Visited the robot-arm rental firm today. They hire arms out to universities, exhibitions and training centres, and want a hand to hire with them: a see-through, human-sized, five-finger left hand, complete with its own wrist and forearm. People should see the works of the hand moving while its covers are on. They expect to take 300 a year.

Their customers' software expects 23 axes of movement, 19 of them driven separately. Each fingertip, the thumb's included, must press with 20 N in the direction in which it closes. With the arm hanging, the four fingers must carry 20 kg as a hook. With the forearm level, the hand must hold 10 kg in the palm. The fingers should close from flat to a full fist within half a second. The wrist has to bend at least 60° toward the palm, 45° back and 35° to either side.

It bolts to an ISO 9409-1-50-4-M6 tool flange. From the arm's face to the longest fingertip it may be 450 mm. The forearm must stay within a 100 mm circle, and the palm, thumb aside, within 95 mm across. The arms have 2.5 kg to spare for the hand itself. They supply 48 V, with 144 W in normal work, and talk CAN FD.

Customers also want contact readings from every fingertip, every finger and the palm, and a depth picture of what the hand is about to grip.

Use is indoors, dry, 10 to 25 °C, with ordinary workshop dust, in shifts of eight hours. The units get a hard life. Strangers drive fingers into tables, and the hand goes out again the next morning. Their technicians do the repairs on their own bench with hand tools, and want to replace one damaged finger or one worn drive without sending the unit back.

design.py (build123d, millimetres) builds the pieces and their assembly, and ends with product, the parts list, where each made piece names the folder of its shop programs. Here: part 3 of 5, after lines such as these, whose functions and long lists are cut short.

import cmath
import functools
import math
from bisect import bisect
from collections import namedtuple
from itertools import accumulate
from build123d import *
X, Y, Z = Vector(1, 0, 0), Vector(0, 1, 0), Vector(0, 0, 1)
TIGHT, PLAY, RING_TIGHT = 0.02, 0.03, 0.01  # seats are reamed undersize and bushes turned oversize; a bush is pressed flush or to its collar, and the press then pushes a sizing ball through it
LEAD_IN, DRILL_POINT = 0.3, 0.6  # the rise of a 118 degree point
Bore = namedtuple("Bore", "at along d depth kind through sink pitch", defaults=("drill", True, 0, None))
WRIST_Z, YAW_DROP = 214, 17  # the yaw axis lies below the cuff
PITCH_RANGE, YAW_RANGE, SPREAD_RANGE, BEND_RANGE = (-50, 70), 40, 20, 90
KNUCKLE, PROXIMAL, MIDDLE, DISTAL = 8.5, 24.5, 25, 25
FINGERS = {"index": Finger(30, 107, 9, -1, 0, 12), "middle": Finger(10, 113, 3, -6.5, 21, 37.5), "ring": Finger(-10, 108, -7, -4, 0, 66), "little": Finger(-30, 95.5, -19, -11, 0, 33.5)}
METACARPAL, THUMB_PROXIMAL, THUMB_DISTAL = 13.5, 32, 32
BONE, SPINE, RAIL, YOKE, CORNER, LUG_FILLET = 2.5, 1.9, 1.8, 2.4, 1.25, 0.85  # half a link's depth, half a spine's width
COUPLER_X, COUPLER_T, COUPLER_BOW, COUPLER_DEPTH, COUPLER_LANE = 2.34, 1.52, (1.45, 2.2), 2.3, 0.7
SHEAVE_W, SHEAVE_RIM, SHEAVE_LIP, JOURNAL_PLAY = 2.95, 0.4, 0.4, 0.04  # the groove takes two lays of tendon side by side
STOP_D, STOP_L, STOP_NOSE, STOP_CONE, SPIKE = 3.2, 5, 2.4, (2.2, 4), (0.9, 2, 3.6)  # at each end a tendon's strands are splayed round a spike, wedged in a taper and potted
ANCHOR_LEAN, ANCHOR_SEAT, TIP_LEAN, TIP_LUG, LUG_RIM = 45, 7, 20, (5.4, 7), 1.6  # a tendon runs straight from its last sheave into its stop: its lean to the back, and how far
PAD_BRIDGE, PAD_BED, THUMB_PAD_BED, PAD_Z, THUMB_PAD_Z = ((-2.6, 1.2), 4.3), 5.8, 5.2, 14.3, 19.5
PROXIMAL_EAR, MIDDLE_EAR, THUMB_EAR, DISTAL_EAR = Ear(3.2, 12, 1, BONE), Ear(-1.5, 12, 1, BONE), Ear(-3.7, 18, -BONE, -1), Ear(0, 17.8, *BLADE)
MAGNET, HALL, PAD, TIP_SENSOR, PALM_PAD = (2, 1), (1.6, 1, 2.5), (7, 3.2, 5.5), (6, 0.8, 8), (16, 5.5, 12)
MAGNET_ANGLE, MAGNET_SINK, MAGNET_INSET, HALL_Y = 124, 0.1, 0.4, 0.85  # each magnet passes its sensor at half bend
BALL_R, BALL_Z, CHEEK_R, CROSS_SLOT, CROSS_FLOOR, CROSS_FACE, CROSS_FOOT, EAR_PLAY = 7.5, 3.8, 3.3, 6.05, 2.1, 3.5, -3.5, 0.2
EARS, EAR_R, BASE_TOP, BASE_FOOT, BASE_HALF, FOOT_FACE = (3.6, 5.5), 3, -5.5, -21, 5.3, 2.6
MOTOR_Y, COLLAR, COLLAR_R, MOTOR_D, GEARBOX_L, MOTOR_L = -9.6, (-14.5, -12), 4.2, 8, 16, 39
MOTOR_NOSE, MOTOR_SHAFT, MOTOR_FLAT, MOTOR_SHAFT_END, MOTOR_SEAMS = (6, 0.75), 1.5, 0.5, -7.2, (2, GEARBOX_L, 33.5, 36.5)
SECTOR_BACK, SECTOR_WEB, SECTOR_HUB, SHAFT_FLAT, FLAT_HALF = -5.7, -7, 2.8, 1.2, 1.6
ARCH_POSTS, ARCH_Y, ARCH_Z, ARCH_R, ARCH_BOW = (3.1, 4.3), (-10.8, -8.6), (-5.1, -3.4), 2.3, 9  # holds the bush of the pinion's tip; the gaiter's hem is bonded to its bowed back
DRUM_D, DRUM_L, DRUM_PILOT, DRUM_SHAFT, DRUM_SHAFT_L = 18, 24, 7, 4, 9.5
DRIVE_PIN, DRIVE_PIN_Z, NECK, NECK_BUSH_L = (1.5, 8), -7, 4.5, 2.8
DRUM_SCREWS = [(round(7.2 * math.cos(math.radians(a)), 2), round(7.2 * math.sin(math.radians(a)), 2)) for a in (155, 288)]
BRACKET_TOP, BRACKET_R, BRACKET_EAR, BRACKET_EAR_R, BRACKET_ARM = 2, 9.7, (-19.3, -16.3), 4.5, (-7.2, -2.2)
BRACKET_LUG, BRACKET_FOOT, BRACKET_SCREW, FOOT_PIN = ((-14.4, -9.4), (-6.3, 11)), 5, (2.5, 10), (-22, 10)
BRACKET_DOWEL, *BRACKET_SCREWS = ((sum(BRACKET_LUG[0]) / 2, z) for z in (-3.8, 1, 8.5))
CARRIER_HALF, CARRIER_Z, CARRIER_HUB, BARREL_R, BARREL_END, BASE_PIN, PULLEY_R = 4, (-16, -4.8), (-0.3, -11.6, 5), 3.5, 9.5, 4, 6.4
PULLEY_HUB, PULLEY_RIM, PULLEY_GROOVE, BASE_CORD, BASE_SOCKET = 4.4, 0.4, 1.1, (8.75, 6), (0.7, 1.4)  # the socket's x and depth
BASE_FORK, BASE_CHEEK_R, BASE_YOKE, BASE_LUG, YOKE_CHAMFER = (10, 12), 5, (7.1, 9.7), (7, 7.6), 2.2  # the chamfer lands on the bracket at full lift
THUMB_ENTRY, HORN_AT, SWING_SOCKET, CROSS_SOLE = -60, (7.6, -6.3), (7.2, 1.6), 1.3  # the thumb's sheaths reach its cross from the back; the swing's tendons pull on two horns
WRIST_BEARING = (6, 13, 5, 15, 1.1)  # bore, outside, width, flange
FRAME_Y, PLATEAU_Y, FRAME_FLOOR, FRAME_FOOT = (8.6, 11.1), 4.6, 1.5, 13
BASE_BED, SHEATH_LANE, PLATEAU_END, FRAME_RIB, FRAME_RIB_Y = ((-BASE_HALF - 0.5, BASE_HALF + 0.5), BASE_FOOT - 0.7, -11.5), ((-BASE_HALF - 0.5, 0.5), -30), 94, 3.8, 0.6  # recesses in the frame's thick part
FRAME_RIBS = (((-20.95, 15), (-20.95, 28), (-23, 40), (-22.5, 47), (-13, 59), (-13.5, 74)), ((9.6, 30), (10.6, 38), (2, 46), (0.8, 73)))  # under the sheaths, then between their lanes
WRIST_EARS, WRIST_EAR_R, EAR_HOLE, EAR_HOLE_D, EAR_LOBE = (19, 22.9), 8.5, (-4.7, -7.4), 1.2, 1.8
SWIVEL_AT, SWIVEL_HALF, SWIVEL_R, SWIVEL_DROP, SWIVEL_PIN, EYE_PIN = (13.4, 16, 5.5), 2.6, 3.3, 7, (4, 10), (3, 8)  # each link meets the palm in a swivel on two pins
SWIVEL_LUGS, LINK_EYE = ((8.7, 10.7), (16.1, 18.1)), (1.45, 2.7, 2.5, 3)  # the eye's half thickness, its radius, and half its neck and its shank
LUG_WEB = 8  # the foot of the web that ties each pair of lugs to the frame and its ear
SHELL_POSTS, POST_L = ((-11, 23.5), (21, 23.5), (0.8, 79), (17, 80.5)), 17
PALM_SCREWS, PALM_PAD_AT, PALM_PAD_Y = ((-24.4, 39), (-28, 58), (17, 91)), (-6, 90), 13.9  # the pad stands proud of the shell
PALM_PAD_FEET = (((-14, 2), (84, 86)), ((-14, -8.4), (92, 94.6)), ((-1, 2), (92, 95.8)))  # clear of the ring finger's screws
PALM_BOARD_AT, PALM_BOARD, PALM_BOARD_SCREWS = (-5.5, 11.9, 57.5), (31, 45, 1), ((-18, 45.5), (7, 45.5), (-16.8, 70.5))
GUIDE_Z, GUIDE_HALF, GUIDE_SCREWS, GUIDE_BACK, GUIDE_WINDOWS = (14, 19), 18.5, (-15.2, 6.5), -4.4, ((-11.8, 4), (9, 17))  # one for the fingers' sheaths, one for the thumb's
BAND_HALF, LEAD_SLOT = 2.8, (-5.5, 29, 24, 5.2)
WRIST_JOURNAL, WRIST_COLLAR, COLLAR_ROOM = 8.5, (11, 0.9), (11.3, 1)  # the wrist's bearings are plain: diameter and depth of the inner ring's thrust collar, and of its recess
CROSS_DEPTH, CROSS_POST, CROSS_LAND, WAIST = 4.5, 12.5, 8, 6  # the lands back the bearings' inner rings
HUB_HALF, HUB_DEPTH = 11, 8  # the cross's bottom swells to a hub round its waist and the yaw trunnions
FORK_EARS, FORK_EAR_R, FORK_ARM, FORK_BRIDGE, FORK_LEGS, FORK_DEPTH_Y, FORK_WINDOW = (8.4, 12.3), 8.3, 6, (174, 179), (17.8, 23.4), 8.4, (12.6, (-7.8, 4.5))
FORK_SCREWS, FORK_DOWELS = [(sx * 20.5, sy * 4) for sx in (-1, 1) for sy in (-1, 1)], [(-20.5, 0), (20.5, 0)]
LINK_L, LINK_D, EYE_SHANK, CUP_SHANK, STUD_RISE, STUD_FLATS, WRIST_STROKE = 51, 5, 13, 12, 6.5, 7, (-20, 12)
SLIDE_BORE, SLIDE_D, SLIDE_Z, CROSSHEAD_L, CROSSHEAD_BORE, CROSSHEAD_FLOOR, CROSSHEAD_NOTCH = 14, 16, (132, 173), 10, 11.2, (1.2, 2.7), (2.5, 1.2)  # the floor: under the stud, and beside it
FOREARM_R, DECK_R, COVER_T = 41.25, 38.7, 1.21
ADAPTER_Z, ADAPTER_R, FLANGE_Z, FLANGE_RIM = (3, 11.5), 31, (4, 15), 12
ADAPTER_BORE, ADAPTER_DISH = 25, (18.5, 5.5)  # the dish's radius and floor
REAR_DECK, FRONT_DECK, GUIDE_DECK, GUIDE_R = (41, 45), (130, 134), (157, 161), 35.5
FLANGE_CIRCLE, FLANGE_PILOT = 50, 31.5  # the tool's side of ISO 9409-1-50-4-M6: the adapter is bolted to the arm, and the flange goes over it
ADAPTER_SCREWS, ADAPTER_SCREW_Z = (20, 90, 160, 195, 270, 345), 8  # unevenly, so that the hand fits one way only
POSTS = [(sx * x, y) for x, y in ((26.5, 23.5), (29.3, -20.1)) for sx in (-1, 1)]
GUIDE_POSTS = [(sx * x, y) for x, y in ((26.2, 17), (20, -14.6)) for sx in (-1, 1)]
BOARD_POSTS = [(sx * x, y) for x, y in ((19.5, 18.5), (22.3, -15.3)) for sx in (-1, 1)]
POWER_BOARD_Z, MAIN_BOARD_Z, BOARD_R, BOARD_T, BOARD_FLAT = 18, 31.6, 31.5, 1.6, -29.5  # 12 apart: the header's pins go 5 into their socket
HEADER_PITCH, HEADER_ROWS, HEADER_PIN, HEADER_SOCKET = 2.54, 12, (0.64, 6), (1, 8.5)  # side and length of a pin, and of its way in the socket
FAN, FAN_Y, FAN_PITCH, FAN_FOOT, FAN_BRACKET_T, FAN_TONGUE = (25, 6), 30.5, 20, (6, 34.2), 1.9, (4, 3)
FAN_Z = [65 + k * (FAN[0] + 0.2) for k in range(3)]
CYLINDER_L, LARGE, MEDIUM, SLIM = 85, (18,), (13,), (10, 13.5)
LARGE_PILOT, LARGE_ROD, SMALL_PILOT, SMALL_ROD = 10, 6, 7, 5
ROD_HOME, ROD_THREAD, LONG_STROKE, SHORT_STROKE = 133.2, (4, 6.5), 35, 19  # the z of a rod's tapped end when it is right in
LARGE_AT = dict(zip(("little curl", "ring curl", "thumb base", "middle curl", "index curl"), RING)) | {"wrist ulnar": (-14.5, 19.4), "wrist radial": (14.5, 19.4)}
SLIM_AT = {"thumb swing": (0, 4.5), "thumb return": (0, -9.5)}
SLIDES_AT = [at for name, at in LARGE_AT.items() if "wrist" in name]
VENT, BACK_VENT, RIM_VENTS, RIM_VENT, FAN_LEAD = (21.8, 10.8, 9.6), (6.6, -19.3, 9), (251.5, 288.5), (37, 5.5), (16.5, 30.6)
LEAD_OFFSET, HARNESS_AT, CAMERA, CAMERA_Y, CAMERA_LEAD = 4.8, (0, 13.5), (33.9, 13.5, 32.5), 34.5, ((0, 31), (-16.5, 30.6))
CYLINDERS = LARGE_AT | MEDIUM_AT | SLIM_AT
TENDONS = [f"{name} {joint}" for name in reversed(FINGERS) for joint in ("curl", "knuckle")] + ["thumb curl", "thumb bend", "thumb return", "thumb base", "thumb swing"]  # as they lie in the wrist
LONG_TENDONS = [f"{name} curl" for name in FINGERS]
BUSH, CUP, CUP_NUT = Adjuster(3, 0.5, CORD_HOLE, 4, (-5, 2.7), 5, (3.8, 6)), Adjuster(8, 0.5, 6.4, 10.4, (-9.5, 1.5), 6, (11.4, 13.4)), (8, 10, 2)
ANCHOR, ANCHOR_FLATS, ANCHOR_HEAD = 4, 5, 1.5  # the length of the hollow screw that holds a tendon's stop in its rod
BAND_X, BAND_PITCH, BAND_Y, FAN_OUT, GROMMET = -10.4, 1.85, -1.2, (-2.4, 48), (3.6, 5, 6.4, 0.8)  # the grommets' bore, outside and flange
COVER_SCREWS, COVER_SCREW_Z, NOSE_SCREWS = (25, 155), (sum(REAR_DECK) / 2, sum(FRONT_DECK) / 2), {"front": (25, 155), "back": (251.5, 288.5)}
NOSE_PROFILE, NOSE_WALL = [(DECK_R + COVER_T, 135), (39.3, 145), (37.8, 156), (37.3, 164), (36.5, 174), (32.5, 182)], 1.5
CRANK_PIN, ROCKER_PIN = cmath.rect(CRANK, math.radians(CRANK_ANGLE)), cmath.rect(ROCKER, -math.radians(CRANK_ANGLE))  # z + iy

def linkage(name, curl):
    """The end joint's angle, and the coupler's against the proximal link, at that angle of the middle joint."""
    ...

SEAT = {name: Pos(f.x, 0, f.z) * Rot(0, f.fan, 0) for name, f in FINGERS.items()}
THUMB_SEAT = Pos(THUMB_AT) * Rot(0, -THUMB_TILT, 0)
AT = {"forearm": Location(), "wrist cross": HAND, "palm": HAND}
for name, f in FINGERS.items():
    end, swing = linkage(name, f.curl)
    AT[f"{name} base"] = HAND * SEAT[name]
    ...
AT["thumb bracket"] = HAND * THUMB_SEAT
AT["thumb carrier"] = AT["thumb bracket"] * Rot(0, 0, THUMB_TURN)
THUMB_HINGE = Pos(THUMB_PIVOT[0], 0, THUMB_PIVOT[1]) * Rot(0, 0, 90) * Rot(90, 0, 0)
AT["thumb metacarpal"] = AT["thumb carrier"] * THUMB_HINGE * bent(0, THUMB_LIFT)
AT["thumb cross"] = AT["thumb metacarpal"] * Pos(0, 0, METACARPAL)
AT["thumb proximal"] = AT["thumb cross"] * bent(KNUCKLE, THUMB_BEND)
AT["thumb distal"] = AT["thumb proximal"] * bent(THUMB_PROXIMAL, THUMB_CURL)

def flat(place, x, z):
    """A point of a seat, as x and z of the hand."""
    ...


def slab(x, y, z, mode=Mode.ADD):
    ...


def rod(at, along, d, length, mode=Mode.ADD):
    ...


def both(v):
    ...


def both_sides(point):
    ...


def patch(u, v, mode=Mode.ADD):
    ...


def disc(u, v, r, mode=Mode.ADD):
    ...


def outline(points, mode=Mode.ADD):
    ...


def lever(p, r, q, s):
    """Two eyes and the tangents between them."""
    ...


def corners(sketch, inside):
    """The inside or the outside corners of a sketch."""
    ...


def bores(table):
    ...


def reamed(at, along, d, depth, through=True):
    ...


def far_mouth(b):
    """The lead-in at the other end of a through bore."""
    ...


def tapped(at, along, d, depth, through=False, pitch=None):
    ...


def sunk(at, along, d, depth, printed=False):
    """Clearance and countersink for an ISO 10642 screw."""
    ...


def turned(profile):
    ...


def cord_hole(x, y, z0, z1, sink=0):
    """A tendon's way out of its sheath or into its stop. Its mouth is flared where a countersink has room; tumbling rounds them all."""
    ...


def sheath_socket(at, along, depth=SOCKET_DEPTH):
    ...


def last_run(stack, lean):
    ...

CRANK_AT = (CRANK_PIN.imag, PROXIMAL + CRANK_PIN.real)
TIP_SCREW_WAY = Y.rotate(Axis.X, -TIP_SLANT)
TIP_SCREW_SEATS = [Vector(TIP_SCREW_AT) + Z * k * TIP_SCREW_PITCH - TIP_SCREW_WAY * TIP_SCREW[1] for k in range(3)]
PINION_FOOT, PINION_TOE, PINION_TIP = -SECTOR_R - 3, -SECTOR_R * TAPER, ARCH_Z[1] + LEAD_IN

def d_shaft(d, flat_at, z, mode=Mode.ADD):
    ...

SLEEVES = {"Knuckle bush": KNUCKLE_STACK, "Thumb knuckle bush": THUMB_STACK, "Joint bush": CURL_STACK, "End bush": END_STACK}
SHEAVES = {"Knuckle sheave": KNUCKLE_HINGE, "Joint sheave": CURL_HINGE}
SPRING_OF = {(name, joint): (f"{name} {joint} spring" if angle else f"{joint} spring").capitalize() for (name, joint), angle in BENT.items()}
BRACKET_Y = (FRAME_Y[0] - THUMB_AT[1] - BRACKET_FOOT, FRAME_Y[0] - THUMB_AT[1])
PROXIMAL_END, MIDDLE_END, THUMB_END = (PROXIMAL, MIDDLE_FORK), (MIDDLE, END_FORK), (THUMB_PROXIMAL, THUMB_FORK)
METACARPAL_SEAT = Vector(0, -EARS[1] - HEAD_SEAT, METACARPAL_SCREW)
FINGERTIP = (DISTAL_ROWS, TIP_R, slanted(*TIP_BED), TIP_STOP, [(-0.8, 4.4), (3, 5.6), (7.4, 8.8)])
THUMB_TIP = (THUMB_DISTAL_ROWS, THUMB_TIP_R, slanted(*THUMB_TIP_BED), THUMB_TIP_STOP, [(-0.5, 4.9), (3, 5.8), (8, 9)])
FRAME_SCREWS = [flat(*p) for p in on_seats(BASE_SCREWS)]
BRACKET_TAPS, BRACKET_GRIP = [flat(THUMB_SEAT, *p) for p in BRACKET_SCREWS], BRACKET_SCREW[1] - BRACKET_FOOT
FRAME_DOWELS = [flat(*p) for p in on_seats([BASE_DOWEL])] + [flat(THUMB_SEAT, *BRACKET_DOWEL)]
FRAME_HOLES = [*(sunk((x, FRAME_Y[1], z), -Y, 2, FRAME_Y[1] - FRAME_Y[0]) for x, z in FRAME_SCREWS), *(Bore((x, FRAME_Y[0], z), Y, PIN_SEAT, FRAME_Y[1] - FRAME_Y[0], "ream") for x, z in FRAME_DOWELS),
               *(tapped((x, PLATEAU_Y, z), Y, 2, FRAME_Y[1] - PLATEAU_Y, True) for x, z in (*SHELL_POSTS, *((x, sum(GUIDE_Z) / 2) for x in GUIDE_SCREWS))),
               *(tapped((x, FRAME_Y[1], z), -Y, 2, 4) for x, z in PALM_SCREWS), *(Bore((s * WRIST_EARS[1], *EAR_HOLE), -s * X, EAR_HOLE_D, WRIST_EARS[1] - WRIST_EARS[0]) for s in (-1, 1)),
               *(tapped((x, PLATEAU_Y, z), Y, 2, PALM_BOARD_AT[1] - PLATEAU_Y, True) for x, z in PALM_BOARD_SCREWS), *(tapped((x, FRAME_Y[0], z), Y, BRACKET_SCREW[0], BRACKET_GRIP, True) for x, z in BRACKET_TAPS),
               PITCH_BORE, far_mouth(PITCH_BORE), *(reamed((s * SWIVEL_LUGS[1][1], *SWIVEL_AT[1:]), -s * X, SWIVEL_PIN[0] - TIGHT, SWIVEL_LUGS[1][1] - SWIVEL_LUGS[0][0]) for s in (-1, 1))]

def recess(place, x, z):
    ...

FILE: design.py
def make_palm_frame():
    """A thick, ribbed plate with a recess for each finger's base and for the thumb's bracket, with the wrist's two ears and the lugs of its links."""
    notch = [flat(THUMB_SEAT, x, z) for x, z in ((-7.5, -20.5), (-7.5, -6), (BRACKET_LUG[0][1], -3), (BRACKET_LUG[0][1], DRUM_L + 0.6), (9, DRUM_L + 0.6))]
    tabs = [flat(SEAT[name], x, z) for name in FINGERS for x, z in ((8.5, -11) if name == "little" else (5.9, -15.5), (3.4, -6.5), (-2.6, -6.5))]
    top = [flat(SEAT["index"], 5.9, -20.5), *tabs, flat(SEAT["little"], -7, -13)]
    side = [(-31.5, 60), (-29.5, 46), (-23.5, 29), (-20.5, 21), (-20.5, FRAME_FOOT), (WRIST_EARS[1], FRAME_FOOT), (WRIST_EARS[1], 20), (25, 25)]
    with BuildPart() as frame:
        with BuildSketch(Plane.XZ.offset(-FRAME_Y[1])) as plate:
            outline(side + notch + top)
            fillet(corners(plate, True), CORNER + 0.4)
        extrude(amount=FRAME_Y[1] - FRAME_Y[0])
        with BuildSketch(Plane.XZ.offset(-FRAME_Y[0])) as plateau:
            add(plate.sketch_local)
            outline([side[2], (-WRIST_EARS[1], 21), (-WRIST_EARS[1], FRAME_FOOT), (0, FRAME_FOOT)])
            recess(THUMB_SEAT, (BRACKET_LUG[0][0] - 0.6, 20), (BRACKET_EAR[0] - 0.6, BRACKET_LUG[1][1] + 0.6))
            for name, place in SEAT.items():
                recess(place, both(2 * BASE_BED[0][1]), (BASE_BED[2], 0))
                for (left, right), foot in (BASE_BED[:2], SHEATH_LANE):
                    recess(place, (left, 20 if name == "index" else right), (foot, 0))
            patch(both(FOREARM_R), (PLATEAU_END, WRIST_Z), Mode.SUBTRACT)
        extrude(amount=FRAME_Y[0] - PLATEAU_Y)
        with BuildSketch(Plane.XZ.offset(-PLATEAU_Y)):
            for rib in FRAME_RIBS:
                for start, end in zip(rib, rib[1:]):
                    lever(start, FRAME_RIB / 2, end, FRAME_RIB / 2)
        extrude(amount=PLATEAU_Y - FRAME_RIB_Y)
        for x, z in PALM_BOARD_SCREWS:
            rod((x, FRAME_Y[1], z), Y, 4.4, PALM_BOARD_AT[1] - FRAME_Y[1])
        with BuildSketch(Plane.XZ.offset(-FRAME_Y[0])):
            lever(BRACKET_TAPS[0], 2.4, BRACKET_TAPS[1], 2.4)
        extrude(amount=-BRACKET_GRIP)
        for s in (-1, 1):
            with BuildSketch(Plane.YZ.offset(s * WRIST_EARS[0])):
                lever((0, 0), WRIST_EAR_R, (PLATEAU_Y + 0.5, 16), FRAME_Y[0] - PLATEAU_Y - 0.5)
                lever((0, 0), WRIST_EAR_R, EAR_HOLE, EAR_LOBE)
            extrude(amount=s * (WRIST_EARS[1] - WRIST_EARS[0]))
            for near, far in SWIVEL_LUGS:
                with BuildSketch(Plane.YZ.offset(s * near)):
                    lever(SWIVEL_AT[1:], SWIVEL_R, (FRAME_Y[1] - 0.7, FRAME_FOOT + 1.5), 2)
                    foot = SWIVEL_AT[2] - SWIVEL_R
                    outline([(FRAME_Y[0], FRAME_FOOT + 1), (FRAME_Y[0], foot), (SWIVEL_AT[1], foot), SWIVEL_AT[1:]])
                extrude(amount=s * (far - near))
            slab((s * SWIVEL_LUGS[0][0], s * WRIST_EARS[0]), (PLATEAU_Y, FRAME_Y[0]), (LUG_WEB, FRAME_FOOT))
        for x, z in PALM_PAD_FEET:
            slab(x, (FRAME_Y[1], PALM_PAD_Y), z)
        with BuildSketch(Plane.XZ.offset(-FRAME_Y[1])):
            with Locations((PALM_BOARD_AT[0], 43)):
                RectangleRounded(19.6, 31, 2.4)
        extrude(amount=FRAME_Y[1] - PLATEAU_Y - FRAME_FLOOR, mode=Mode.SUBTRACT)
        with BuildSketch(Plane.XZ.offset(-FRAME_Y[1])):
            with Locations(LEAD_SLOT[:2]):
                SlotOverall(*LEAD_SLOT[2:])
        extrude(amount=FRAME_Y[1] - PLATEAU_Y, mode=Mode.SUBTRACT)
        bores(FRAME_HOLES)
    return frame.part


GUIDE_HOLES = [Bore((x, GUIDE_BACK, sum(GUIDE_Z) / 2), Y, 2.2, PLATEAU_Y - GUIDE_BACK) for x in GUIDE_SCREWS]


def make_tendon_guide():
    with BuildPart() as guide:
        with BuildSketch(Plane.XY.offset(GUIDE_Z[0])):
            patch(both(GUIDE_HALF), (GUIDE_BACK, PLATEAU_Y))
            for left, right in GUIDE_WINDOWS:
                with Locations(((left + right) / 2, 0)):
                    RectangleRounded(right - left, 2 * BAND_HALF, 1.7, mode=Mode.SUBTRACT)
        extrude(amount=GUIDE_Z[1] - GUIDE_Z[0])
        bores(GUIDE_HOLES)
    return guide.part


CROSS_TIP = WRIST_EARS[0] - 0.3
CROSS_BORES = [reamed(Vector(0, 0, z) + way * end, -way, WRIST_BEARING[0] - TIGHT - RING_TIGHT, 2 * end) for way, end, z in ((X, WRIST_EARS[0], 0), (Y, FORK_EARS[0], -YAW_DROP))]
WRIST_CROSS_HOLES = [*CROSS_BORES, *map(far_mouth, CROSS_BORES)]


def make_wrist_cross():
    """A U whose posts carry the pitch trunnions and whose bottom carries the yaw trunnions; its waist bundles the sheaths on the yaw axis."""
    low, high = -YAW_DROP - CROSS_DEPTH, -YAW_DROP + CROSS_DEPTH
    half = [(CROSS_POST, low), (CROSS_TIP, low + CROSS_TIP - CROSS_POST), (CROSS_TIP, 0), (CROSS_POST, 0), (CROSS_POST, high)]
    hub = both_sides((HUB_HALF, CROSS_DEPTH)) + both_sides((WAIST, HUB_DEPTH))[::-1]
    with BuildPart() as cross:
        with BuildSketch(Plane.XZ) as front:
            outline(half + [(-x, z) for x, z in half[::-1]])
            fillet(corners(front, True), 2.5)
        extrude(amount=HUB_DEPTH, both=True)
        with BuildSketch() as plan:
            patch(both(CROSS_TIP), both(CROSS_DEPTH))
            for s in (-1, 1):
                outline([(x, s * y) for x, y in hub])
            fillet(corners(plan, True), 2.5)
        extrude(amount=low, mode=Mode.INTERSECT)
        for s in (-1, 1):
            rod((s * CROSS_POST, 0, 0), s * X, 2 * CROSS_DEPTH, CROSS_TIP - CROSS_POST)
        for b in WRIST_CROSS_HOLES:
            rod(b.at, b.along, CROSS_LAND, FORK_EARS[0] - CROSS_DEPTH)
        with BuildSketch():
            RectangleRounded(2 * WAIST, 2 * BAND_HALF, 2.5)
        extrude(amount=low, mode=Mode.SUBTRACT)
        bores(WRIST_CROSS_HOLES)
    return cross.part


YAW_Z = WRIST_Z - YAW_DROP
YAW_BORE = reamed((0, FORK_EARS[1], YAW_Z), -Y, WRIST_BEARING[1] - RING_TIGHT, 2 * FORK_EARS[1])
FORK_HOLES = [YAW_BORE, far_mouth(YAW_BORE), *(tapped((x, y, GUIDE_DECK[1]), Z, 3, 7) for x, y in FORK_SCREWS), *(reamed((x, y, GUIDE_DECK[1]), Z, 3 - TIGHT, 5.5, False) for x, y in FORK_DOWELS)]


def make_wrist_fork():
    """An arch over the inner sheaths, with the yaw axis's two ears on its bridge."""
    with BuildPart() as fork:
        with BuildSketch(Plane.XZ) as arch:
            patch(both(FORK_LEGS[1]), (GUIDE_DECK[1], FORK_BRIDGE[1]))
            patch(both(FORK_LEGS[0]), (GUIDE_DECK[1], FORK_BRIDGE[0]), Mode.SUBTRACT)
            fillet(corners(arch, True), 3.5)
            fillet(arch.vertices().group_by(Axis.Y)[-1], 4)
        extrude(amount=FORK_DEPTH_Y, both=True)
        with BuildSketch(Plane.XZ) as ear:
            disc(0, YAW_Z, FORK_EAR_R)
            patch(both(FORK_ARM), (FORK_BRIDGE[0], YAW_Z))
            fillet(corners(ear, True), 3.5)
        extrude(amount=FORK_EARS[1], both=True)
        slab(both(FORK_EAR_R), both(FORK_EARS[0]), (FORK_BRIDGE[1], WRIST_Z), Mode.SUBTRACT)
        with BuildSketch(Plane.XY.offset(FORK_BRIDGE[0])):
            outline(both_sides((FORK_WINDOW[0] + 1, -FORK_EARS[1])) + both_sides((FORK_LEGS[1] - 4, -FORK_DEPTH_Y))[::-1])
        extrude(amount=FORK_BRIDGE[1] - FORK_BRIDGE[0])
        with BuildSketch(Plane.XY.offset(FORK_BRIDGE[1])) as window:
            patch(both(FORK_WINDOW[0]), FORK_WINDOW[1])
            fillet(window.vertices(), 2.5)
        extrude(amount=FORK_BRIDGE[0] - FORK_BRIDGE[1] - 1, mode=Mode.SUBTRACT)
        bores(FORK_HOLES)
    return fork.part


def wrist_outer_profile():
    _, outside, width, flange, lip = WRIST_BEARING
    r, s, room, floor = WRIST_JOURNAL / 2, (outside + PLAY) / 2, COLLAR_ROOM[0] / 2, width - COLLAR_ROOM[1]
    return [(r, 0), (s - LEAD_IN, 0), (s, LEAD_IN), (s, width - lip), (flange / 2, width - lip), (flange / 2, width), (room, width), (room, floor), (r + LEAD_IN, floor), (r, floor - LEAD_IN)]


def wrist_inner_profile():
    bore, _, width, *_ = WRIST_BEARING
    r, s, collar, under = (bore - TIGHT) / 2, (WRIST_JOURNAL - JOURNAL_PLAY) / 2, WRIST_COLLAR[0] / 2, width - WRIST_COLLAR[1]
    return [(r, 0), (s - LEAD_IN, 0), (s, LEAD_IN), (s, under), (collar, under), (collar, width), (r + LEAD_IN, width), (r, width - LEAD_IN)]


def make_wrist_bearing_outer():
    """A flanged bronze bush, pressed into its ear and sized there. The recess in its flange takes the thrust and holds molybdenum grease."""
    return turned(wrist_outer_profile())


def make_wrist_bearing_inner():
    """A hardened, ground journal with a thrust collar, tight on its trunnion."""
    return turned(wrist_inner_profile())


TRUNNION_L, PULLER_THREAD = WRIST_BEARING[2] + 5.5, 5
TRUNNION_PROFILE = [(1.25, 0.8), (3.7, 0.8), (4, 0.5), (4, 0), (WRIST_BEARING[0] / 2, 0), (WRIST_BEARING[0] / 2, 0.4 - TRUNNION_L), (WRIST_BEARING[0] / 2 - 0.4, -TRUNNION_L), (1.25, -TRUNNION_L)]
LINK_ROD_L, LINK_THREAD, RELIEF, RELIEF_D = LINK_L - EYE_SHANK - CUP_SHANK, 6, 1.3, 3.1


def make_wrist_trunnion():
    """Pressed through its bearing into the cross, until its head holds the inner ring to the cross's land; an M3 screw in its head pulls it out again."""
    with BuildPart() as trunnion:
        add(turned(TRUNNION_PROFILE))
        rod((0, 0, TRUNNION_PROFILE[0][1]), -Z, 3, PULLER_THREAD, Mode.SUBTRACT)
    return trunnion.part


def stub(length, bore=0):
    """The profile of a threaded end below z = 0, with its relief."""
    r = ROD_THREAD[0] / 2
    return [(bore / 2, -length), (r - LEAD_IN, -length), (r, LEAD_IN - length), (r, -RELIEF), (RELIEF_D / 2, -RELIEF), (RELIEF_D / 2, 0)]


def hexagon(across, z, mode=Mode.ADD):
    add(Solid.extrude(Face(Wire.make_polygon([X.rotate(Axis.Z, 60 * k) * across / math.sqrt(3) + Z * z[0] for k in range(6)])), Z * (z[1] - z[0])), mode=mode)


def make_wrist_link_rod():
    end = [*stub(LINK_THREAD), (LINK_D / 2, 0)]
    return turned(end + [(r, LINK_ROD_L - z) for r, z in end[::-1]])


SLIDE_L, SLIDE_R, CROSSHEAD_R = SLIDE_Z[1] - SLIDE_Z[0], (SLIDE_D - PLAY) / 2, SLIDE_BORE / 2 - PLAY
SLIDE_PROFILE = [(SLIDE_BORE / 2, 0), (SLIDE_R - LEAD_IN, 0), (SLIDE_R, LEAD_IN), (SLIDE_R, SLIDE_L), (SLIDE_BORE / 2 + 0.5, SLIDE_L), (SLIDE_BORE / 2, SLIDE_L - 1)]
CROSSHEAD_PROFILE = [(2.2, 0), (CROSSHEAD_R - LEAD_IN, 0), (CROSSHEAD_R, LEAD_IN), (CROSSHEAD_R, CROSSHEAD_L - LEAD_IN), (CROSSHEAD_R - LEAD_IN, CROSSHEAD_L),
                     (CROSSHEAD_BORE / 2, CROSSHEAD_L), (CROSSHEAD_BORE / 2, CROSSHEAD_FLOOR[1]), (2.2, CROSSHEAD_FLOOR[1])]
CROSSHEAD_HOLES = [Bore((0, y, CROSSHEAD_FLOOR[1]), -Z, 1.2, CROSSHEAD_FLOOR[1]) for y in both(4.7)]


def make_crosshead_guide():
    """Stands in the front deck round its cylinder's nose and passes through the guide deck, so that it lines the two decks up."""
    return turned(SLIDE_PROFILE)


def make_crosshead():
    """A greased piston round the link's ball, which takes the link's side thrust off the cylinder's rod. It is vented, and centres itself in its guide.
    The stud's flats lie in its floor: a face spanner in the notches of its rim tightens both onto the rod."""
    with BuildPart() as crosshead:
        add(turned(CROSSHEAD_PROFILE))
        with BuildSketch(Plane.XY.offset(CROSSHEAD_FLOOR[0])):
            RectangleRounded(STUD_FLATS + 1.4, STUD_FLATS + 0.1, CORNER)
        extrude(amount=CROSSHEAD_FLOOR[1], mode=Mode.SUBTRACT)
        slab(both(SLIDE_BORE), both(CROSSHEAD_NOTCH[0] / 2), (CROSSHEAD_L - CROSSHEAD_NOTCH[1], CROSSHEAD_L), Mode.SUBTRACT)
        bores(CROSSHEAD_HOLES)
    return crosshead.part


SWIVEL_HOLES = [reamed((SWIVEL_HALF, 0, 0), -X, SWIVEL_PIN[0] + PLAY, 2 * SWIVEL_HALF), reamed((0, SWIVEL_R, -SWIVEL_DROP), -Y, EYE_PIN[0] + PLAY, 2 * SWIVEL_R)]
LINK_EYE_HOLES = [reamed((0, LINK_EYE[0], 0), -Y, EYE_PIN[0] - TIGHT, 2 * LINK_EYE[0]), tapped((0, 0, -EYE_SHANK), Z, ROD_THREAD[0], LINK_THREAD + 1)]


def make_link_swivel():
    """Turns with the wrist's pitch between the palm's lugs; the link's eye turns with its yaw in the fork below."""
    with BuildPart() as swivel:
        with BuildSketch(Plane.XZ):
            disc(0, -SWIVEL_DROP, SWIVEL_HALF)
            patch(both(SWIVEL_HALF), (-SWIVEL_DROP, 0))
        extrude(amount=SWIVEL_R, both=True)
        rod((-SWIVEL_HALF, 0, 0), X, 2 * SWIVEL_R, 2 * SWIVEL_HALF)
        slab(both(SWIVEL_HALF), both(LINK_EYE[0] + 0.1), (-SWIVEL_DROP - SWIVEL_HALF, LINK_EYE[1] + 0.4 - SWIVEL_DROP), Mode.SUBTRACT)
        bores(SWIVEL_HOLES)
    return swivel.part


def make_link_eye():
    half, r, neck, shank = LINK_EYE
    with BuildPart() as eye:
        with BuildSketch(Plane.XZ):
            Circle(r)
            patch(both(neck), (-EYE_SHANK, 0))
        extrude(amount=half, both=True)
        slab(both(shank), both(shank), (-EYE_SHANK, -SWIVEL_HALF - 0.9))
        bores(LINK_EYE_HOLES)
    return eye.part


# ---- Forearm
def radial(angle, r, z):
    way = X.rotate(Axis.Z, angle)
    return way * r + Z * z, way


def lead_at(name):
    """Where a cylinder's lead leaves its rear face."""
    x, y = CYLINDERS[name]
    return (x, y - LEAD_OFFSET) if "wrist" in name or name in SLIM_AT else tuple(round(c * (1 - LEAD_OFFSET / math.hypot(x, y)), 2) for c in (x, y))


COVER_ANGLES = [a + turn for turn in (0, 180) for a in COVER_SCREWS]


def rim_taps(angles, r, z):
    return [tapped(at, -way, 2.5, 4.5) for at, way in (radial(a, r, z) for a in angles)]


BOLTS = [radial(a, FLANGE_CIRCLE / 2, ADAPTER_Z[1])[0] for a in (45, 135, 225, 315)]
ADAPTER_HOLES = [*(Bore(at, -Z, 10.5, 6, "flat", False) for at in BOLTS), *(Bore(at, -Z, 6.6, ADAPTER_Z[1] - ADAPTER_Z[0]) for at in BOLTS), reamed((FLANGE_CIRCLE / 2, 0, ADAPTER_Z[1]), -Z, 6, ADAPTER_Z[1] - ADAPTER_Z[0]),
                 *(tapped(at, -way, 3, 6.5) for at, way in (radial(a, ADAPTER_R, ADAPTER_SCREW_Z) for a in ADAPTER_SCREWS))]
SPIGOT_R, NEST_R = (FLANGE_PILOT - TIGHT) / 2, ADAPTER_R - PLAY
ADAPTER_PROFILE = [(ADAPTER_BORE / 2, 0), (SPIGOT_R - 0.5, 0), (SPIGOT_R, 0.5), (SPIGOT_R, ADAPTER_Z[0]), (NEST_R, ADAPTER_Z[0]), (NEST_R, ADAPTER_Z[1] - 0.5), (NEST_R - 0.5, ADAPTER_Z[1]),
                   (ADAPTER_DISH[0], ADAPTER_Z[1]), ADAPTER_DISH, (ADAPTER_BORE / 2, ADAPTER_DISH[1])]
FLANGE_HOLES = [*(sunk((x, y, FLANGE_Z[0]), Z, 3, FLANGE_Z[1] - FLANGE_Z[0]) for x, y in POSTS), *(tapped((x, y, FLANGE_Z[1]), -Z, 2.5, FLANGE_Z[1] - ADAPTER_Z[1], True) for x, y in BOARD_POSTS),
                *(sunk(at, -way, 3, FOREARM_R - ADAPTER_R + 0.1) for at, way in (radial(a, FOREARM_R, ADAPTER_SCREW_Z) for a in ADAPTER_SCREWS))]
FLANGE_PROFILE = [(0, ADAPTER_Z[1]), (ADAPTER_R, ADAPTER_Z[1]), (ADAPTER_R, FLANGE_Z[0] + 0.5), (ADAPTER_R + 0.5, FLANGE_Z[0]), (FOREARM_R - 0.5, FLANGE_Z[0]), (FOREARM_R, FLANGE_Z[0] + 0.5), (FOREARM_R, FLANGE_RIM - 0.5), (FOREARM_R - 0.5, FLANGE_RIM), (DECK_R, FLANGE_RIM),
                  (DECK_R, FLANGE_Z[1] - 0.5), (DECK_R - 0.5, FLANGE_Z[1]), (0, FLANGE_Z[1])]


def make_arm_adapter():
    """The four M6 bolts and the dowel come with the arm."""
    with BuildPart() as adapter:
        add(turned(ADAPTER_PROFILE))
        bores(ADAPTER_HOLES)
    return adapter.part


def make_flange():
    with BuildPart() as flange:
        add(turned(FLANGE_PROFILE))
        bores(FLANGE_HOLES)
    return flange.part


def deck_holes(z, table):
    return [Bore((x, y, z[1]), -Z, d, z[1] - z[0]) for d, places in table for x, y in places]


def vented_deck(z):
    with BuildPart() as deck:
        with BuildSketch(Plane.XY.offset(z[0])):
            Circle(DECK_R)
            with Locations((0, VENT[0])):
                RectangleRounded(*VENT[1:], 3, mode=Mode.SUBTRACT)
            with Locations([radial(angle, RIM_VENT[0], 0)[0] for angle in RIM_VENTS]):
                Circle(RIM_VENT[1], mode=Mode.SUBTRACT)
        extrude(amount=z[1] - z[0])
    return deck.part


BACK_VENTS = (BACK_VENT[2], both_sides(BACK_VENT[:2]))
REAR_HOLES = deck_holes(REAR_DECK, ((3.4, POSTS), (2.4, map(lead_at, CYLINDERS)), (GROMMET[1], [HARNESS_AT, FAN_LEAD, CAMERA_LEAD[1]]), BACK_VENTS)) + [
    *(sunk((*at, REAR_DECK[0]), Z, d, REAR_DECK[1] - REAR_DECK[0]) for d, places in ((3, CYLINDERS.values()), (2, both_sides(FAN_FOOT))) for at in places), *rim_taps(COVER_ANGLES, DECK_R, COVER_SCREW_Z[0])]


def make_rear_deck():
    """The cylinders stand on it, centred by their countersunk screws."""
    with BuildPart() as deck:
        add(vented_deck(REAR_DECK))
        bores(REAR_HOLES)
    return deck.part


PILOT_HOLES = [(at, (LARGE_PILOT if name in LARGE_AT else SMALL_PILOT) + 0.1) for name, at in CYLINDERS.items()]
FRONT_HOLES = deck_holes(FRONT_DECK, ((3.4, POSTS), (GROMMET[1], [HARNESS_AT, CAMERA_LEAD[1]]), BACK_VENTS, (4.5, [(0, FAN_Y - FAN_BRACKET_T / 2)]))) + [
    *(Bore((*at, FRONT_DECK[1]), -Z, SLIDE_D, FRONT_DECK[1] - SLIDE_Z[0], "flat", False) for at in SLIDES_AT),
    *(Bore((*at, FRONT_DECK[0]), Z, d, FRONT_DECK[1] - FRONT_DECK[0], sink=d + 1) for at, d in PILOT_HOLES),
    *(sunk((x, y, FRONT_DECK[0]), Z, 3, FRONT_DECK[1] - FRONT_DECK[0]) for x, y in GUIDE_POSTS), *rim_taps(COVER_ANGLES, DECK_R, COVER_SCREW_Z[1])]


def make_front_deck():
    with BuildPart() as deck:
        add(vented_deck(FRONT_DECK))
        bores(FRONT_HOLES)
    return deck.part


CAMERA_SCREWS, ADJUSTERS = both_sides((6, 31)), {name: CUP if name in LONG_TENDONS else BUSH for name in TENDONS}
GUIDE_DECK_HOLES = deck_holes(GUIDE_DECK, ((GROMMET[1], [HARNESS_AT, CAMERA_LEAD[0]]),)) + [
    *(reamed((*at, GUIDE_DECK[1]), -Z, SLIDE_D, GUIDE_DECK[1] - GUIDE_DECK[0]) for at in SLIDES_AT),
    *(Bore((x, y, GUIDE_DECK[0]), Z, d, GUIDE_DECK[1] - GUIDE_DECK[0]) for d, places in ((2.2, CAMERA_SCREWS), (3.4, GUIDE_POSTS + FORK_SCREWS)) for x, y in places),
    *(reamed((x, y, GUIDE_DECK[1]), -Z, 3 + TIGHT, GUIDE_DECK[1] - GUIDE_DECK[0]) for x, y in FORK_DOWELS),
    *(tapped((*CYLINDERS[name], GUIDE_DECK[0]), Z, a.d, GUIDE_DECK[1] - GUIDE_DECK[0], True, a.pitch) for name, a in ADJUSTERS.items()),
    *rim_taps([a for side in NOSE_SCREWS.values() for a in side], GUIDE_R, sum(GUIDE_DECK) / 2)]


def make_guide_deck():
    with BuildPart() as deck:
        rod((0, 0, GUIDE_DECK[0]), Z, 2 * GUIDE_R, GUIDE_DECK[1] - GUIDE_DECK[0])
        bores(GUIDE_DECK_HOLES)
    return deck.part


def adjuster_holes(a):
    return [sheath_socket((0, 0, a.head[1]), -Z), cord_hole(0, 0, a.head[1], a.floor)]


def adjuster(a):
    """A sheath's stop, screwed through the guide deck and held by a lock nut. Screwed out, it takes up its tendon's slack."""
    r, foot = a.d / 2, a.thread[0]
    with BuildPart() as barrel:
        add(turned([(0, foot), (r - 0.2, foot), (r, foot + 0.2), (r, a.head[0]), (0, a.head[0])]))
        hexagon(a.flats, a.head)
        bores([Bore((0, 0, foot), Z, a.bore, a.floor - foot), *adjuster_holes(a)])
    return barrel.part


def make_tendon_bush():
    """Leads a tendon straight off its rod, and takes the thrust of its sheath. It has 3.5 of adjustment."""
    return adjuster(BUSH)


def make_tendon_cup():
    """The same for a long tendon, whose rod rises into it. It has 5 of adjustment."""
    return adjuster(CUP)


def make_anchor_screw():
    """Holds a tendon's stop in the end of its rod, dry: it is unscrewed to renew the tendon."""
    with BuildPart() as anchor:
        add(turned([*stub(ANCHOR), (0, 0)]))
        hexagon(ANCHOR_FLATS, (0, ANCHOR_HEAD))
        bores([cord_hole(0, 0, -ANCHOR, ANCHOR_HEAD)])
    return anchor.part


COVER_Z, COVER_GAP = (FLANGE_RIM + 0.2, FRONT_DECK[1] + 0.8), 0.3  # degrees at each seam
OUTLETS = {"front": (6, 174), "back": (6, 32, 37, 66.5, 71.5, 76.5, 103.5, 108.5, 113.5, 143, 148, 174)}  # over the gaps between the cylinders
COVER_SLOTS = {side: [(a, FAN_Z[1], 2.4, 26) for a in angles] for side, angles in OUTLETS.items()}  # angle, height, width, length
COVER_SLOTS["front"] += [(a, z, 2.4, FAN[0] - 2) for a in range(75, 106, 5) for z in FAN_Z]
INLET_WINDOW = (90, POWER_BOARD_Z + BOARD_T + 5, 26, 13)


def forearm_cover(side):
    with BuildPart() as cover:
        with BuildSketch(Plane.XZ.rotated((0, 0, COVER_GAP))):
            patch((DECK_R, DECK_R + COVER_T), COVER_Z)
        revolve(axis=Axis.Z, revolution_arc=180 - 2 * COVER_GAP)
        for angle, z, w, h in COVER_SLOTS[side] + [INLET_WINDOW] * (side == "back"):
            at, way = radial(angle, DECK_R - 3, z)
            with BuildSketch(Plane(at, x_dir=Z.cross(way), z_dir=way)):
                RectangleRounded(w, h, 1.15)
            extrude(amount=6, mode=Mode.SUBTRACT)
        bores([Bore(*radial(a, DECK_R - 1, z), 2.9, 3) for a in COVER_SCREWS for z in COVER_SCREW_Z])
    return cover.part


def make_forearm_front_cover():
    return forearm_cover("front")


def make_forearm_back_cover():
    return forearm_cover("back")


NOSE_SEAT = GUIDE_R + 1.5


def nose(side):
    with BuildPart() as half:
        with BuildSketch(Plane.XZ.rotated((0, 0, COVER_GAP + 180 * (side == "back")))):
            with BuildLine():
                Spline(*NOSE_PROFILE)
                Spline(*((r - NOSE_WALL, z) for r, z in NOSE_PROFILE))
                for r, z in (NOSE_PROFILE[0], NOSE_PROFILE[-1]):
                    Line((r, z), (r - NOSE_WALL, z))
            make_face()
        revolve(axis=Axis.Z, revolution_arc=180 - 2 * COVER_GAP)
        for angle in NOSE_SCREWS[side]:
            at, way = radial(angle, GUIDE_R, sum(GUIDE_DECK) / 2)
            rod(at, way, 6, NOSE_SEAT - GUIDE_R)
            bores([Bore(at, way, 2.9, 3), Bore(at + way * (NOSE_SEAT - GUIDE_R), way, 5.2, 3)])
        if side == "front":
            slab(both(CAMERA[0] / 2 + 0.4), (0, 50), (GUIDE_DECK[1] - 0.4, 200), Mode.SUBTRACT)
    return half.part


def make_nose_front():
    return nose("front")


def make_nose_back():
    return nose("back")


FAN_SCREWS = [(s * FAN_PITCH / 2, z + s * FAN_PITCH / 2) for z in FAN_Z for s in (-1, 1)]
FAN_BRACKET_HOLES = [*(tapped((x, FAN_Y, z), -Y, 2, FAN_BRACKET_T, True) for x, z in FAN_SCREWS), *(tapped((x, y, REAR_DECK[1]), Z, 2, FAN_BRACKET_T, True) for x, y in both_sides(FAN_FOOT))]
FAN_BRACKET, FAN_BORE = (12.8, FAN_FOOT[1] + 2.2, FRONT_DECK[0] - 0.5), FAN[0] - 2  # half its width, its toe, its top


def make_fan_bracket():
    """Its foot is screwed to the rear deck, and its tongue stands in the front deck."""
    half, toe, top = FAN_BRACKET
    with BuildPart() as bracket:
        with BuildSketch(Plane.YZ) as side:
            patch((FAN_Y, toe), (REAR_DECK[1], REAR_DECK[1] + FAN_BRACKET_T))
            patch((FAN_Y - FAN_BRACKET_T, FAN_Y), (REAR_DECK[1], top))
            fillet(corners(side, True), FAN_BRACKET_T)
            fillet(side.vertices().group_by(Axis.Y)[0].sort_by(Axis.X)[0], 2 * FAN_BRACKET_T)
        extrude(amount=half, both=True)
        slab(both(FAN_TONGUE[0] / 2), (FAN_Y - FAN_BRACKET_T, FAN_Y), (top, top + FAN_TONGUE[1]))
        bores([*FAN_BRACKET_HOLES, *(Bore((0, FAN_Y, z), -Y, FAN_BORE, FAN_BRACKET_T) for z in FAN_Z)])
    return bracket.part

def round_board(edge):
    with BuildPart() as board:
        with BuildSketch():
            Circle(BOARD_R)
            patch(both(DECK_R), (edge, DECK_R), Mode.INTERSECT)
            for x, y in BOARD_POSTS:
                disc(x, y, 1.35, Mode.SUBTRACT)
        extrude(amount=BOARD_T)
    return board.part


def make_power_board():
    return round_board(BOARD_FLAT)


def make_main_board():
    return round_board(-DECK_R)


PALM_BOARD_PLACE = Plane(PALM_BOARD_AT, x_dir=-X, z_dir=Y).location
PALM_BOARD_HOLES = [(PALM_BOARD_AT[0] - x, z - PALM_BOARD_AT[2]) for x, z in PALM_BOARD_SCREWS]


def make_palm_board():
    with BuildPart() as board:
        with BuildSketch():
            RectangleRounded(*PALM_BOARD[:2], 1)
            for x, y in PALM_BOARD_HOLES:
                disc(x, y, 1.1, Mode.SUBTRACT)
        extrude(amount=PALM_BOARD[2])
    return board.part


# ---- Bought parts, to their catalogue sizes
def screw(head, d, length, key=0):
    with BuildPart() as part:
        add(turned([(0, -length), (d / 2, -length), *head]))
        if key:
            with BuildSketch(Plane.XY.offset(head[-1][1])):
                RegularPolygon(key / 2, 6, major_radius=False)
            extrude(amount=-0.4 * d, mode=Mode.SUBTRACT)
    return part.part


def cap_screw(d, length):
    r = {1.6: 1.5, 2: 1.9, 2.5: 2.25, 3: 2.75}[d]
    return screw([(d / 2, 0), (r, 0), (r, d), (0, d)], d, length, max(d - 0.5, 1.5))


def sunk_screw(d, length):
    return screw([(d / 2, -0.62 * d), (1.12 * d, 0), (0, 0)], d, length, 0.65 * d)


def button_screw(d, length):
    return screw([(d / 2, 0), (0.94 * d, 0), (0.86 * d, 0.22 * d), (0.38 * d, 0.56 * d), (0, 0.56 * d)], d, length, 0.6 * d)


def tapping_screw(length):
    return screw([(0.8, 0), (1.5, 0), (1.5, 0.8), (1.05, 1.33), (0, 1.33)], 1.6, length)


def pin(d, length, bore=0):
    return turned([(bore / 2, 0), (d / 2, 0), (d / 2, length), (bore / 2, length)])


def standoff(d, across, length, stud):
    """A hexagon spacer from z = 0 up, tapped at its top; below it a stud, or a second tapped hole."""
    with BuildPart() as post:
        with BuildSketch():
            RegularPolygon(across / 2, 6, major_radius=False)
        extrude(amount=length)
        rod((0, 0, 0), -Z, d, stud) if stud else rod((0, 0, 0), Z, d, tap_depth(d, length), Mode.SUBTRACT)
        rod((0, 0, length), -Z, d, tap_depth(d, length), Mode.SUBTRACT)
    return post.part


def tap_depth(d, length):
    return min(2.6 * d, length - 0.6)


def make_spread_motor():
    """Seams part its bearing cap, gearbox, motor, end bell and encoder."""
    r, z, nose_r = MOTOR_D / 2, COLLAR[0], MOTOR_NOSE[0] / 2
    seams = [point for at in MOTOR_SEAMS[::-1] for point in ((r, z - at - 0.3), (r - 0.3, z - at), (r, z - at + 0.3))]
    return turned([(0, z - MOTOR_L), (r, z - MOTOR_L), *seams, (r, z), (nose_r, z), (nose_r, COLLAR[1]), (2, COLLAR[1]), (2, COLLAR[1] + 0.7), (0.8, COLLAR[1] + 0.7), (0.8, z), (0, z)])


def make_spread_motor_shaft():
    with BuildPart() as shaft:
        rod((0, 0, COLLAR[0]), Z, MOTOR_SHAFT, PINION_FOOT - COLLAR[0])
        d_shaft(MOTOR_SHAFT, MOTOR_FLAT, (PINION_FOOT, MOTOR_SHAFT_END))
    return shaft.part


def make_thumb_motor():
    r = DRUM_D / 2
    with BuildPart() as motor:
        add(turned([(0, DRUM_L), (r - 1.5, DRUM_L), (r, DRUM_L - 1.5), (r, 2.6), (r - 0.4, 2.3), (r, 2), (r, 0), (DRUM_PILOT / 2 - TIGHT, 0), (DRUM_PILOT / 2 - TIGHT, -1.5), (2.05, -1.5), (2.05, 3), (0, 3)]))
        at, way = radial(-40, r, 14)
        with BuildSketch(Plane(at, x_dir=Z.cross(way), z_dir=way)):
            RectangleRounded(3.4, 5.2, 1.2)
        extrude(amount=-0.9, mode=Mode.SUBTRACT)
        rod(radial(-85, r, 2.3)[0], Z, 0.5, DRUM_L, Mode.SUBTRACT)  # the seam of its case
        bores([Bore((x, y, 0), Z, 2, 5) for x, y in DRUM_SCREWS])
    return motor.part


def make_thumb_motor_shaft():
    with BuildPart() as shaft:
        rod((0, 0, 3), -Z, DRUM_SHAFT, DRUM_SHAFT_L + 3)
        chamfer(shaft.edges().sort_by(Axis.Z)[0], LEAD_IN)
        rod((0, -DRUM_SHAFT, DRIVE_PIN_Z), Y, DRIVE_PIN[0], 2 * DRUM_SHAFT, Mode.SUBTRACT)
    return shaft.part


def cylinder_case(pilot, rod_d, outside, length=CYLINDER_L):
    """Stands on its rear face, which has a tapped hole; its pilot rises through the front deck."""
    with BuildPart() as case:
        with BuildSketch():
            RectangleRounded(*outside, 1) if len(outside) == 2 else Circle(outside[0] / 2)
        extrude(amount=length)
        rod((0, 0, length), Z, pilot, 3)
        chamfer(case.edges().sort_by(Axis.Z)[-1], 0.5)
        bores([Bore((0, 0, 0), Z, 3, 7), Bore((0, 0, length + 3), -Z, rod_d + 0.06, 56)])
    return case.part


def cylinder_rod(d, length):
    """About its tapped end."""
    with BuildPart() as part:
        rod((0, 0, 0), -Z, d, length)
        bores([tapped((0, 0, 0), -Z, *ROD_THREAD), Bore((0, 0, 0), -Z, STOP_D + 0.1, ANCHOR + STOP_L + 0.3)])
    return part.part


def nut(d, across, height):
    with BuildPart() as part:
        hexagon(across, (0, height))
        rod((0, 0, 0), Z, d, height, Mode.SUBTRACT)
    return part.part


def make_link_stud():
    with BuildPart() as stud:
        Sphere(3.5)
        rod((0, 0, 0), -Z, ROD_THREAD[0], STUD_RISE + ROD_THREAD[1])
        hexagon(STUD_FLATS, (-STUD_RISE, 2 - STUD_RISE))
    return stud.part


def make_link_cup():
    with BuildPart() as cup:
        add(turned([(0, -1.5), (4.6, -1.5), (4.6, 2.5), (3, 5.5), (3, CUP_SHANK), (0, CUP_SHANK)]))
        Sphere(3.53, mode=Mode.SUBTRACT)
        rod((0, 0, CUP_SHANK), -Z, *ROD_THREAD, Mode.SUBTRACT)
    return cup.part


def make_grommet():
    bore, outside, flange = (d / 2 for d in GROMMET[:3])
    return turned([(bore, -4), (outside, -4), (outside, 0), (flange, 0), (flange, GROMMET[3]), (bore, GROMMET[3])])


def make_board_header():
    with BuildPart() as header:
        slab(both(HEADER_PITCH), both(HEADER_ROWS * HEADER_PITCH / 2), (0, HEADER_PITCH))
        with BuildSketch(Plane.XY.offset(HEADER_PITCH)):
            with GridLocations(HEADER_PITCH, HEADER_PITCH, 2, HEADER_ROWS):
                Rectangle(HEADER_PIN[0], HEADER_PIN[0])
        extrude(amount=HEADER_PIN[1])
    return header.part


def make_board_socket():
    with BuildPart() as socket:
        with BuildSketch():
            Rectangle(2 * HEADER_PITCH, HEADER_ROWS * HEADER_PITCH)
            with GridLocations(HEADER_PITCH, HEADER_PITCH, 2, HEADER_ROWS):
                Rectangle(HEADER_SOCKET[0], HEADER_SOCKET[0], mode=Mode.SUBTRACT)
        extrude(amount=-HEADER_SOCKET[1])
    return socket.part


def make_fan():
    with BuildPart() as fan:
        with BuildSketch():
            RectangleRounded(FAN[0], FAN[0], 1.5)
            Circle(FAN[0] / 2 - 0.8, mode=Mode.SUBTRACT)
            Circle(6)
            with PolarLocations(8.7, 7):
                Rectangle(6.6, 2, rotation=12)
        extrude(amount=FAN[1])
        bores([sunk((x, y, FAN[1]), -Z, 2, FAN[1]) for x in both(FAN_PITCH / 2) for y in both(FAN_PITCH / 2)])
    return fan.part


def make_camera():
    with BuildPart() as camera:
        with BuildSketch():
            RectangleRounded(*CAMERA[:2], 3)
        extrude(amount=CAMERA[2])
        bores([*(Bore((x, 0, CAMERA[2]), -Z, 6, 0.6) for x in (-10.5, 0, 10.5)), *(Bore((x, y - CAMERA_Y, 0), Z, 2, 5) for x, y in CAMERA_SCREWS)])
    return camera.part


def module(size, r=0):
    """A sensor that lies on y = 0."""
    with BuildPart() as part:
        slab(both(size[0] / 2), (0, size[1]), both(size[2] / 2))
        if r:
            fillet([e for e in part.edges() if e.center().Y > 0.01], r)
    return part.part


# ---- Where each copy sits: piece -> [(body, the link whose axes place it, place)]
SEATS = {}


def seat(piece, body, link, *places):
    SEATS.setdefault(piece, []).extend((body, link, AT[link] * place) for place in places or [Location()])


def facing(at, way):
    return Plane(at, z_dir=way).location


def seat_link(link, *pieces):
    for piece in pieces:
        seat(piece, link, link)


def seat_stop(link, *places):
    for piece in ("Tendon stop", "Tendon spike"):
        seat(piece, link, link, *places)


def sheave_of(stack):
    return next(piece for piece, hinge in SHEAVES.items() if hinge is stack.hinge)


def seat_bush(link, piece):
    seat(piece, link, link, facing((0, 0, 0), X))
    seat(sheave_of(SLEEVES[piece]), link, link, *(facing((x, 0, 0), X * x) for x in SLEEVES[piece].sheaves))


def seat_joint(parent, link, length, bush, spring, sensor):
    """A sprung joint at that length of its parent link."""
    stack, out = SLEEVES[bush], Z.rotate(Axis.X, -MAGNET_ANGLE)
    seat_bush(link, bush)
    seat("Joint magnet", link, link, facing(X * (stack.tongue[1] - MAGNET_INSET) + out * (stack.hinge.hub - MAGNET_SINK), -out))
    seat(spring, parent, parent, Pos((stack.tongue[1] + stack.end) / 2, 0, length))
    seat(sensor, parent, parent, Pos(sum(stack.tongue) / 2, HALL_Y, length - stack.hinge.depth) * Rot(90, 0, 0))


def seat_pin(piece, link, end, ear):
    length, (_, outer) = end
    seat(piece, link, link, facing(((sum(outer) - JOINT_PINS[piece]) / 2, 0, length), X))
    seat("Cover screw", link, link, facing((ear.x, ear.front, ear.z), Y))


def seat_digit(name, fork_body, bush, child, tip):
    """What fingers and thumb have alike."""
    cross, link, distal = (f"{name} {link}" for link in ("cross", "proximal", "distal"))
    seat("Spread bush", fork_body, cross, *(facing((0, s * EARS[0], 0), s * Y) for s in (-1, 1)))
    seat("Set screw", cross, cross, facing((0, 0, -SHAFT_FLAT - 2.5), -Z))
    seat("Knuckle pin", cross, cross, facing((-BALL_R, 0, KNUCKLE), X))
    seat_joint(cross, link, KNUCKLE, bush, SPRING_OF[name, "knuckle"], "Knuckle sensor")
    seat_joint(link, child, PROXIMAL if name in FINGERS else THUMB_PROXIMAL, "Joint bush", SPRING_OF[name, "curl"], "Curl sensor")
    seat_stop(link, last_run(SLEEVES[bush], ANCHOR_LEAN) * Pos(0, 0, ANCHOR_SEAT))
    seat_stop(distal, tip[3])
    seat("Fingertip sensor", distal, distal, tip[2] * Pos(0, 0, -TIP_SENSOR[2] / 2))


JOINT_PINS = {"Joint pin": 12, "End pin": 10}
COUPLER_OF = {name: "Little coupler" if name == "little" else "Coupler" for name in FINGERS}
GAITER_OF = {name: "Middle knuckle gaiter" if f.bend else "Knuckle gaiter" for name, f in FINGERS.items()}
for name in FINGERS:
    base, cross, proximal, middle, distal = (f"{name} {link}" for link in ("base", "cross", "proximal", "middle", "distal"))
    seat("Finger base", "palm", base)
    seat("Spread motor", "palm", base, Pos(0, MOTOR_Y, 0))
    seat("Pinion bush", "palm", base, Pos(0, MOTOR_Y, ARCH_Z[0]))
    seat_link(f"{name} pinion", "Spread motor shaft", "Spread pinion")
    seat_digit(name, "palm", "Knuckle bush", middle, FINGERTIP)
    seat_link(cross, "Knuckle cross", "Spread sector")
    seat_link(proximal, "Proximal link", "Proximal back cover", "Proximal front cover")
    seat(GAITER_OF[name], proximal, cross)
    seat_pin("Joint pin", proximal, PROXIMAL_END, PROXIMAL_EAR)
    seat("Finger pad", proximal, proximal, Pos(0, PAD_BED, PAD_Z))
    seat("Crank pin", proximal, proximal, facing((COUPLER_X, *CRANK_AT), X))
    seat_link(f"{name} coupler", COUPLER_OF[name])
    seat_link(middle, "Middle link", "Middle back cover", "Middle front cover")
    seat_pin("End pin", middle, MIDDLE_END, MIDDLE_EAR)
    seat_link(distal, "Distal link", "Fingertip cover", "Fingertip pad")
    seat_bush(distal, "End bush")
    seat("Rocker pin", distal, distal, facing((COUPLER_X + COUPLER_T, ROCKER_PIN.imag, ROCKER_PIN.real), -X))
    seat("Cover screw", distal, distal, facing((0, DISTAL_EAR.front, DISTAL_EAR.z), Y))

for piece in ("Thumb bracket", "Thumb motor"):
    seat(piece, "palm", "thumb bracket")
seat("Shell screw", "palm", "thumb bracket", *(facing((x, y, -BRACKET_TOP), -Z) for x, y in DRUM_SCREWS))
seat("Bracket screw", "palm", "thumb bracket", *(facing((x, BRACKET_Y[0], z), -Y) for x, z in BRACKET_SCREWS))
seat("Foot bush", "palm", "thumb bracket", Pos(0, 0, BRACKET_EAR[0]))
seat("Neck bush", "palm", "thumb bracket", Pos(0, 0, -NECK))
seat_link("thumb carrier", "Thumb carrier", "Thumb motor shaft")
seat("Foot pin", "thumb carrier", "thumb carrier", Pos(0, 0, FOOT_PIN[0]))
seat("Drive pin", "thumb carrier", "thumb carrier", facing((0, -DRIVE_PIN[1] / 2, DRIVE_PIN_Z), Y))
seat("Thumb base pin", "thumb carrier", "thumb carrier", THUMB_HINGE * facing((0, 0, 0), X))
seat("Thumb pulley", "thumb carrier", "thumb carrier", THUMB_HINGE * facing((CARRIER_HALF + 0.1, 0, 0), X))
seat("Thumb base spring", "thumb carrier", "thumb carrier", THUMB_HINGE * Pos(-(CARRIER_HALF + BARREL_END) / 2, 0, 0))
seat_link("thumb metacarpal", "Thumb metacarpal", "Metacarpal cover")
seat("Thumb base bush", "thumb metacarpal", "thumb metacarpal", *(facing((s * BASE_FORK[0], 0, 0), s * X) for s in (-1, 1)))
seat_stop("thumb metacarpal", Pos(*BASE_CORD, BASE_YOKE[1]))
seat("Shell screw", "thumb metacarpal", "thumb metacarpal", facing(METACARPAL_SEAT, -Y))
seat_digit("thumb", "thumb metacarpal", "Thumb knuckle bush", "thumb distal", THUMB_TIP)
seat_link("thumb cross", "Thumb cross", "Spread shaft")
seat_stop("thumb cross", *(Pos(*at, CROSS_FLOOR) for at in both_sides(HORN_AT)))
seat_link("thumb proximal", "Thumb proximal link", "Thumb back cover", "Thumb front cover")
seat_pin("End pin", "thumb proximal", THUMB_END, THUMB_EAR)
seat("Finger pad", "thumb proximal", "thumb proximal", Pos(0, THUMB_PAD_BED, THUMB_PAD_Z))
seat_link("thumb distal", "Thumb distal link", "Thumb tip cover", "Thumb tip pad", "Thumb gaiter")
seat("Thumb tip screw", "thumb distal", "thumb distal", *(facing(at, -TIP_SCREW_WAY) for at in TIP_SCREW_SEATS))

seat_link("palm", "Palm frame", "Tendon guide", "Back shell", "Palm shell", "Wrist cuff")
seat("Thumb web", "thumb proximal", "palm")
seat("Base screw", "palm", "palm", *(facing((x, FRAME_Y[1], z), Y) for x, z in FRAME_SCREWS))
seat("Base dowel", "palm", "palm", *(facing((x, FRAME_Y[1], z), -Y) for x, z in FRAME_DOWELS))
seat("Guide screw", "palm", "palm", *(facing(b.at, -Y) for b in GUIDE_HOLES))
seat("Shell post", "palm", "palm", *(facing((x, PLATEAU_Y, z), -Y) for x, z in SHELL_POSTS))
seat("Shell screw", "palm", "palm", *(facing((x, PLATEAU_Y - POST_L - 1.6, z), -Y) for x, z in SHELL_POSTS), *(facing((x, FRAME_Y[1] + 2.5, z), Y) for x, z in PALM_SCREWS))
seat("Palm board", "palm", "palm", PALM_BOARD_PLACE)
seat("Palm board screw", "palm", "palm", *(PALM_BOARD_PLACE * Pos(x, y, PALM_BOARD[2]) for x, y in PALM_BOARD_HOLES))
seat("Palm pad", "palm", "palm", Pos(PALM_PAD_AT[0], PALM_PAD_Y, PALM_PAD_AT[1]))

BEARING_SEATS = [("palm", facing((s * WRIST_EARS[0], 0, 0), s * X)) for s in (-1, 1)] + [("forearm", facing((0, s * FORK_EARS[0], -YAW_DROP), s * Y)) for s in (-1, 1)]
seat_link("wrist cross", "Wrist cross")
for body_name, place in BEARING_SEATS:
    seat("Wrist bearing outer", body_name, "palm", place)
    seat("Wrist bearing inner", "wrist cross", "palm", place)
    seat("Wrist trunnion", "wrist cross", "palm", place * Pos(0, 0, WRIST_BEARING[2]))


# Tendon travel in mm a degree; a finger's end joint goes with its middle one
END_RANGE = {name: [round(linkage(name, curl)[0], 1) for curl in (0, BEND_RANGE)] for name in FINGERS}
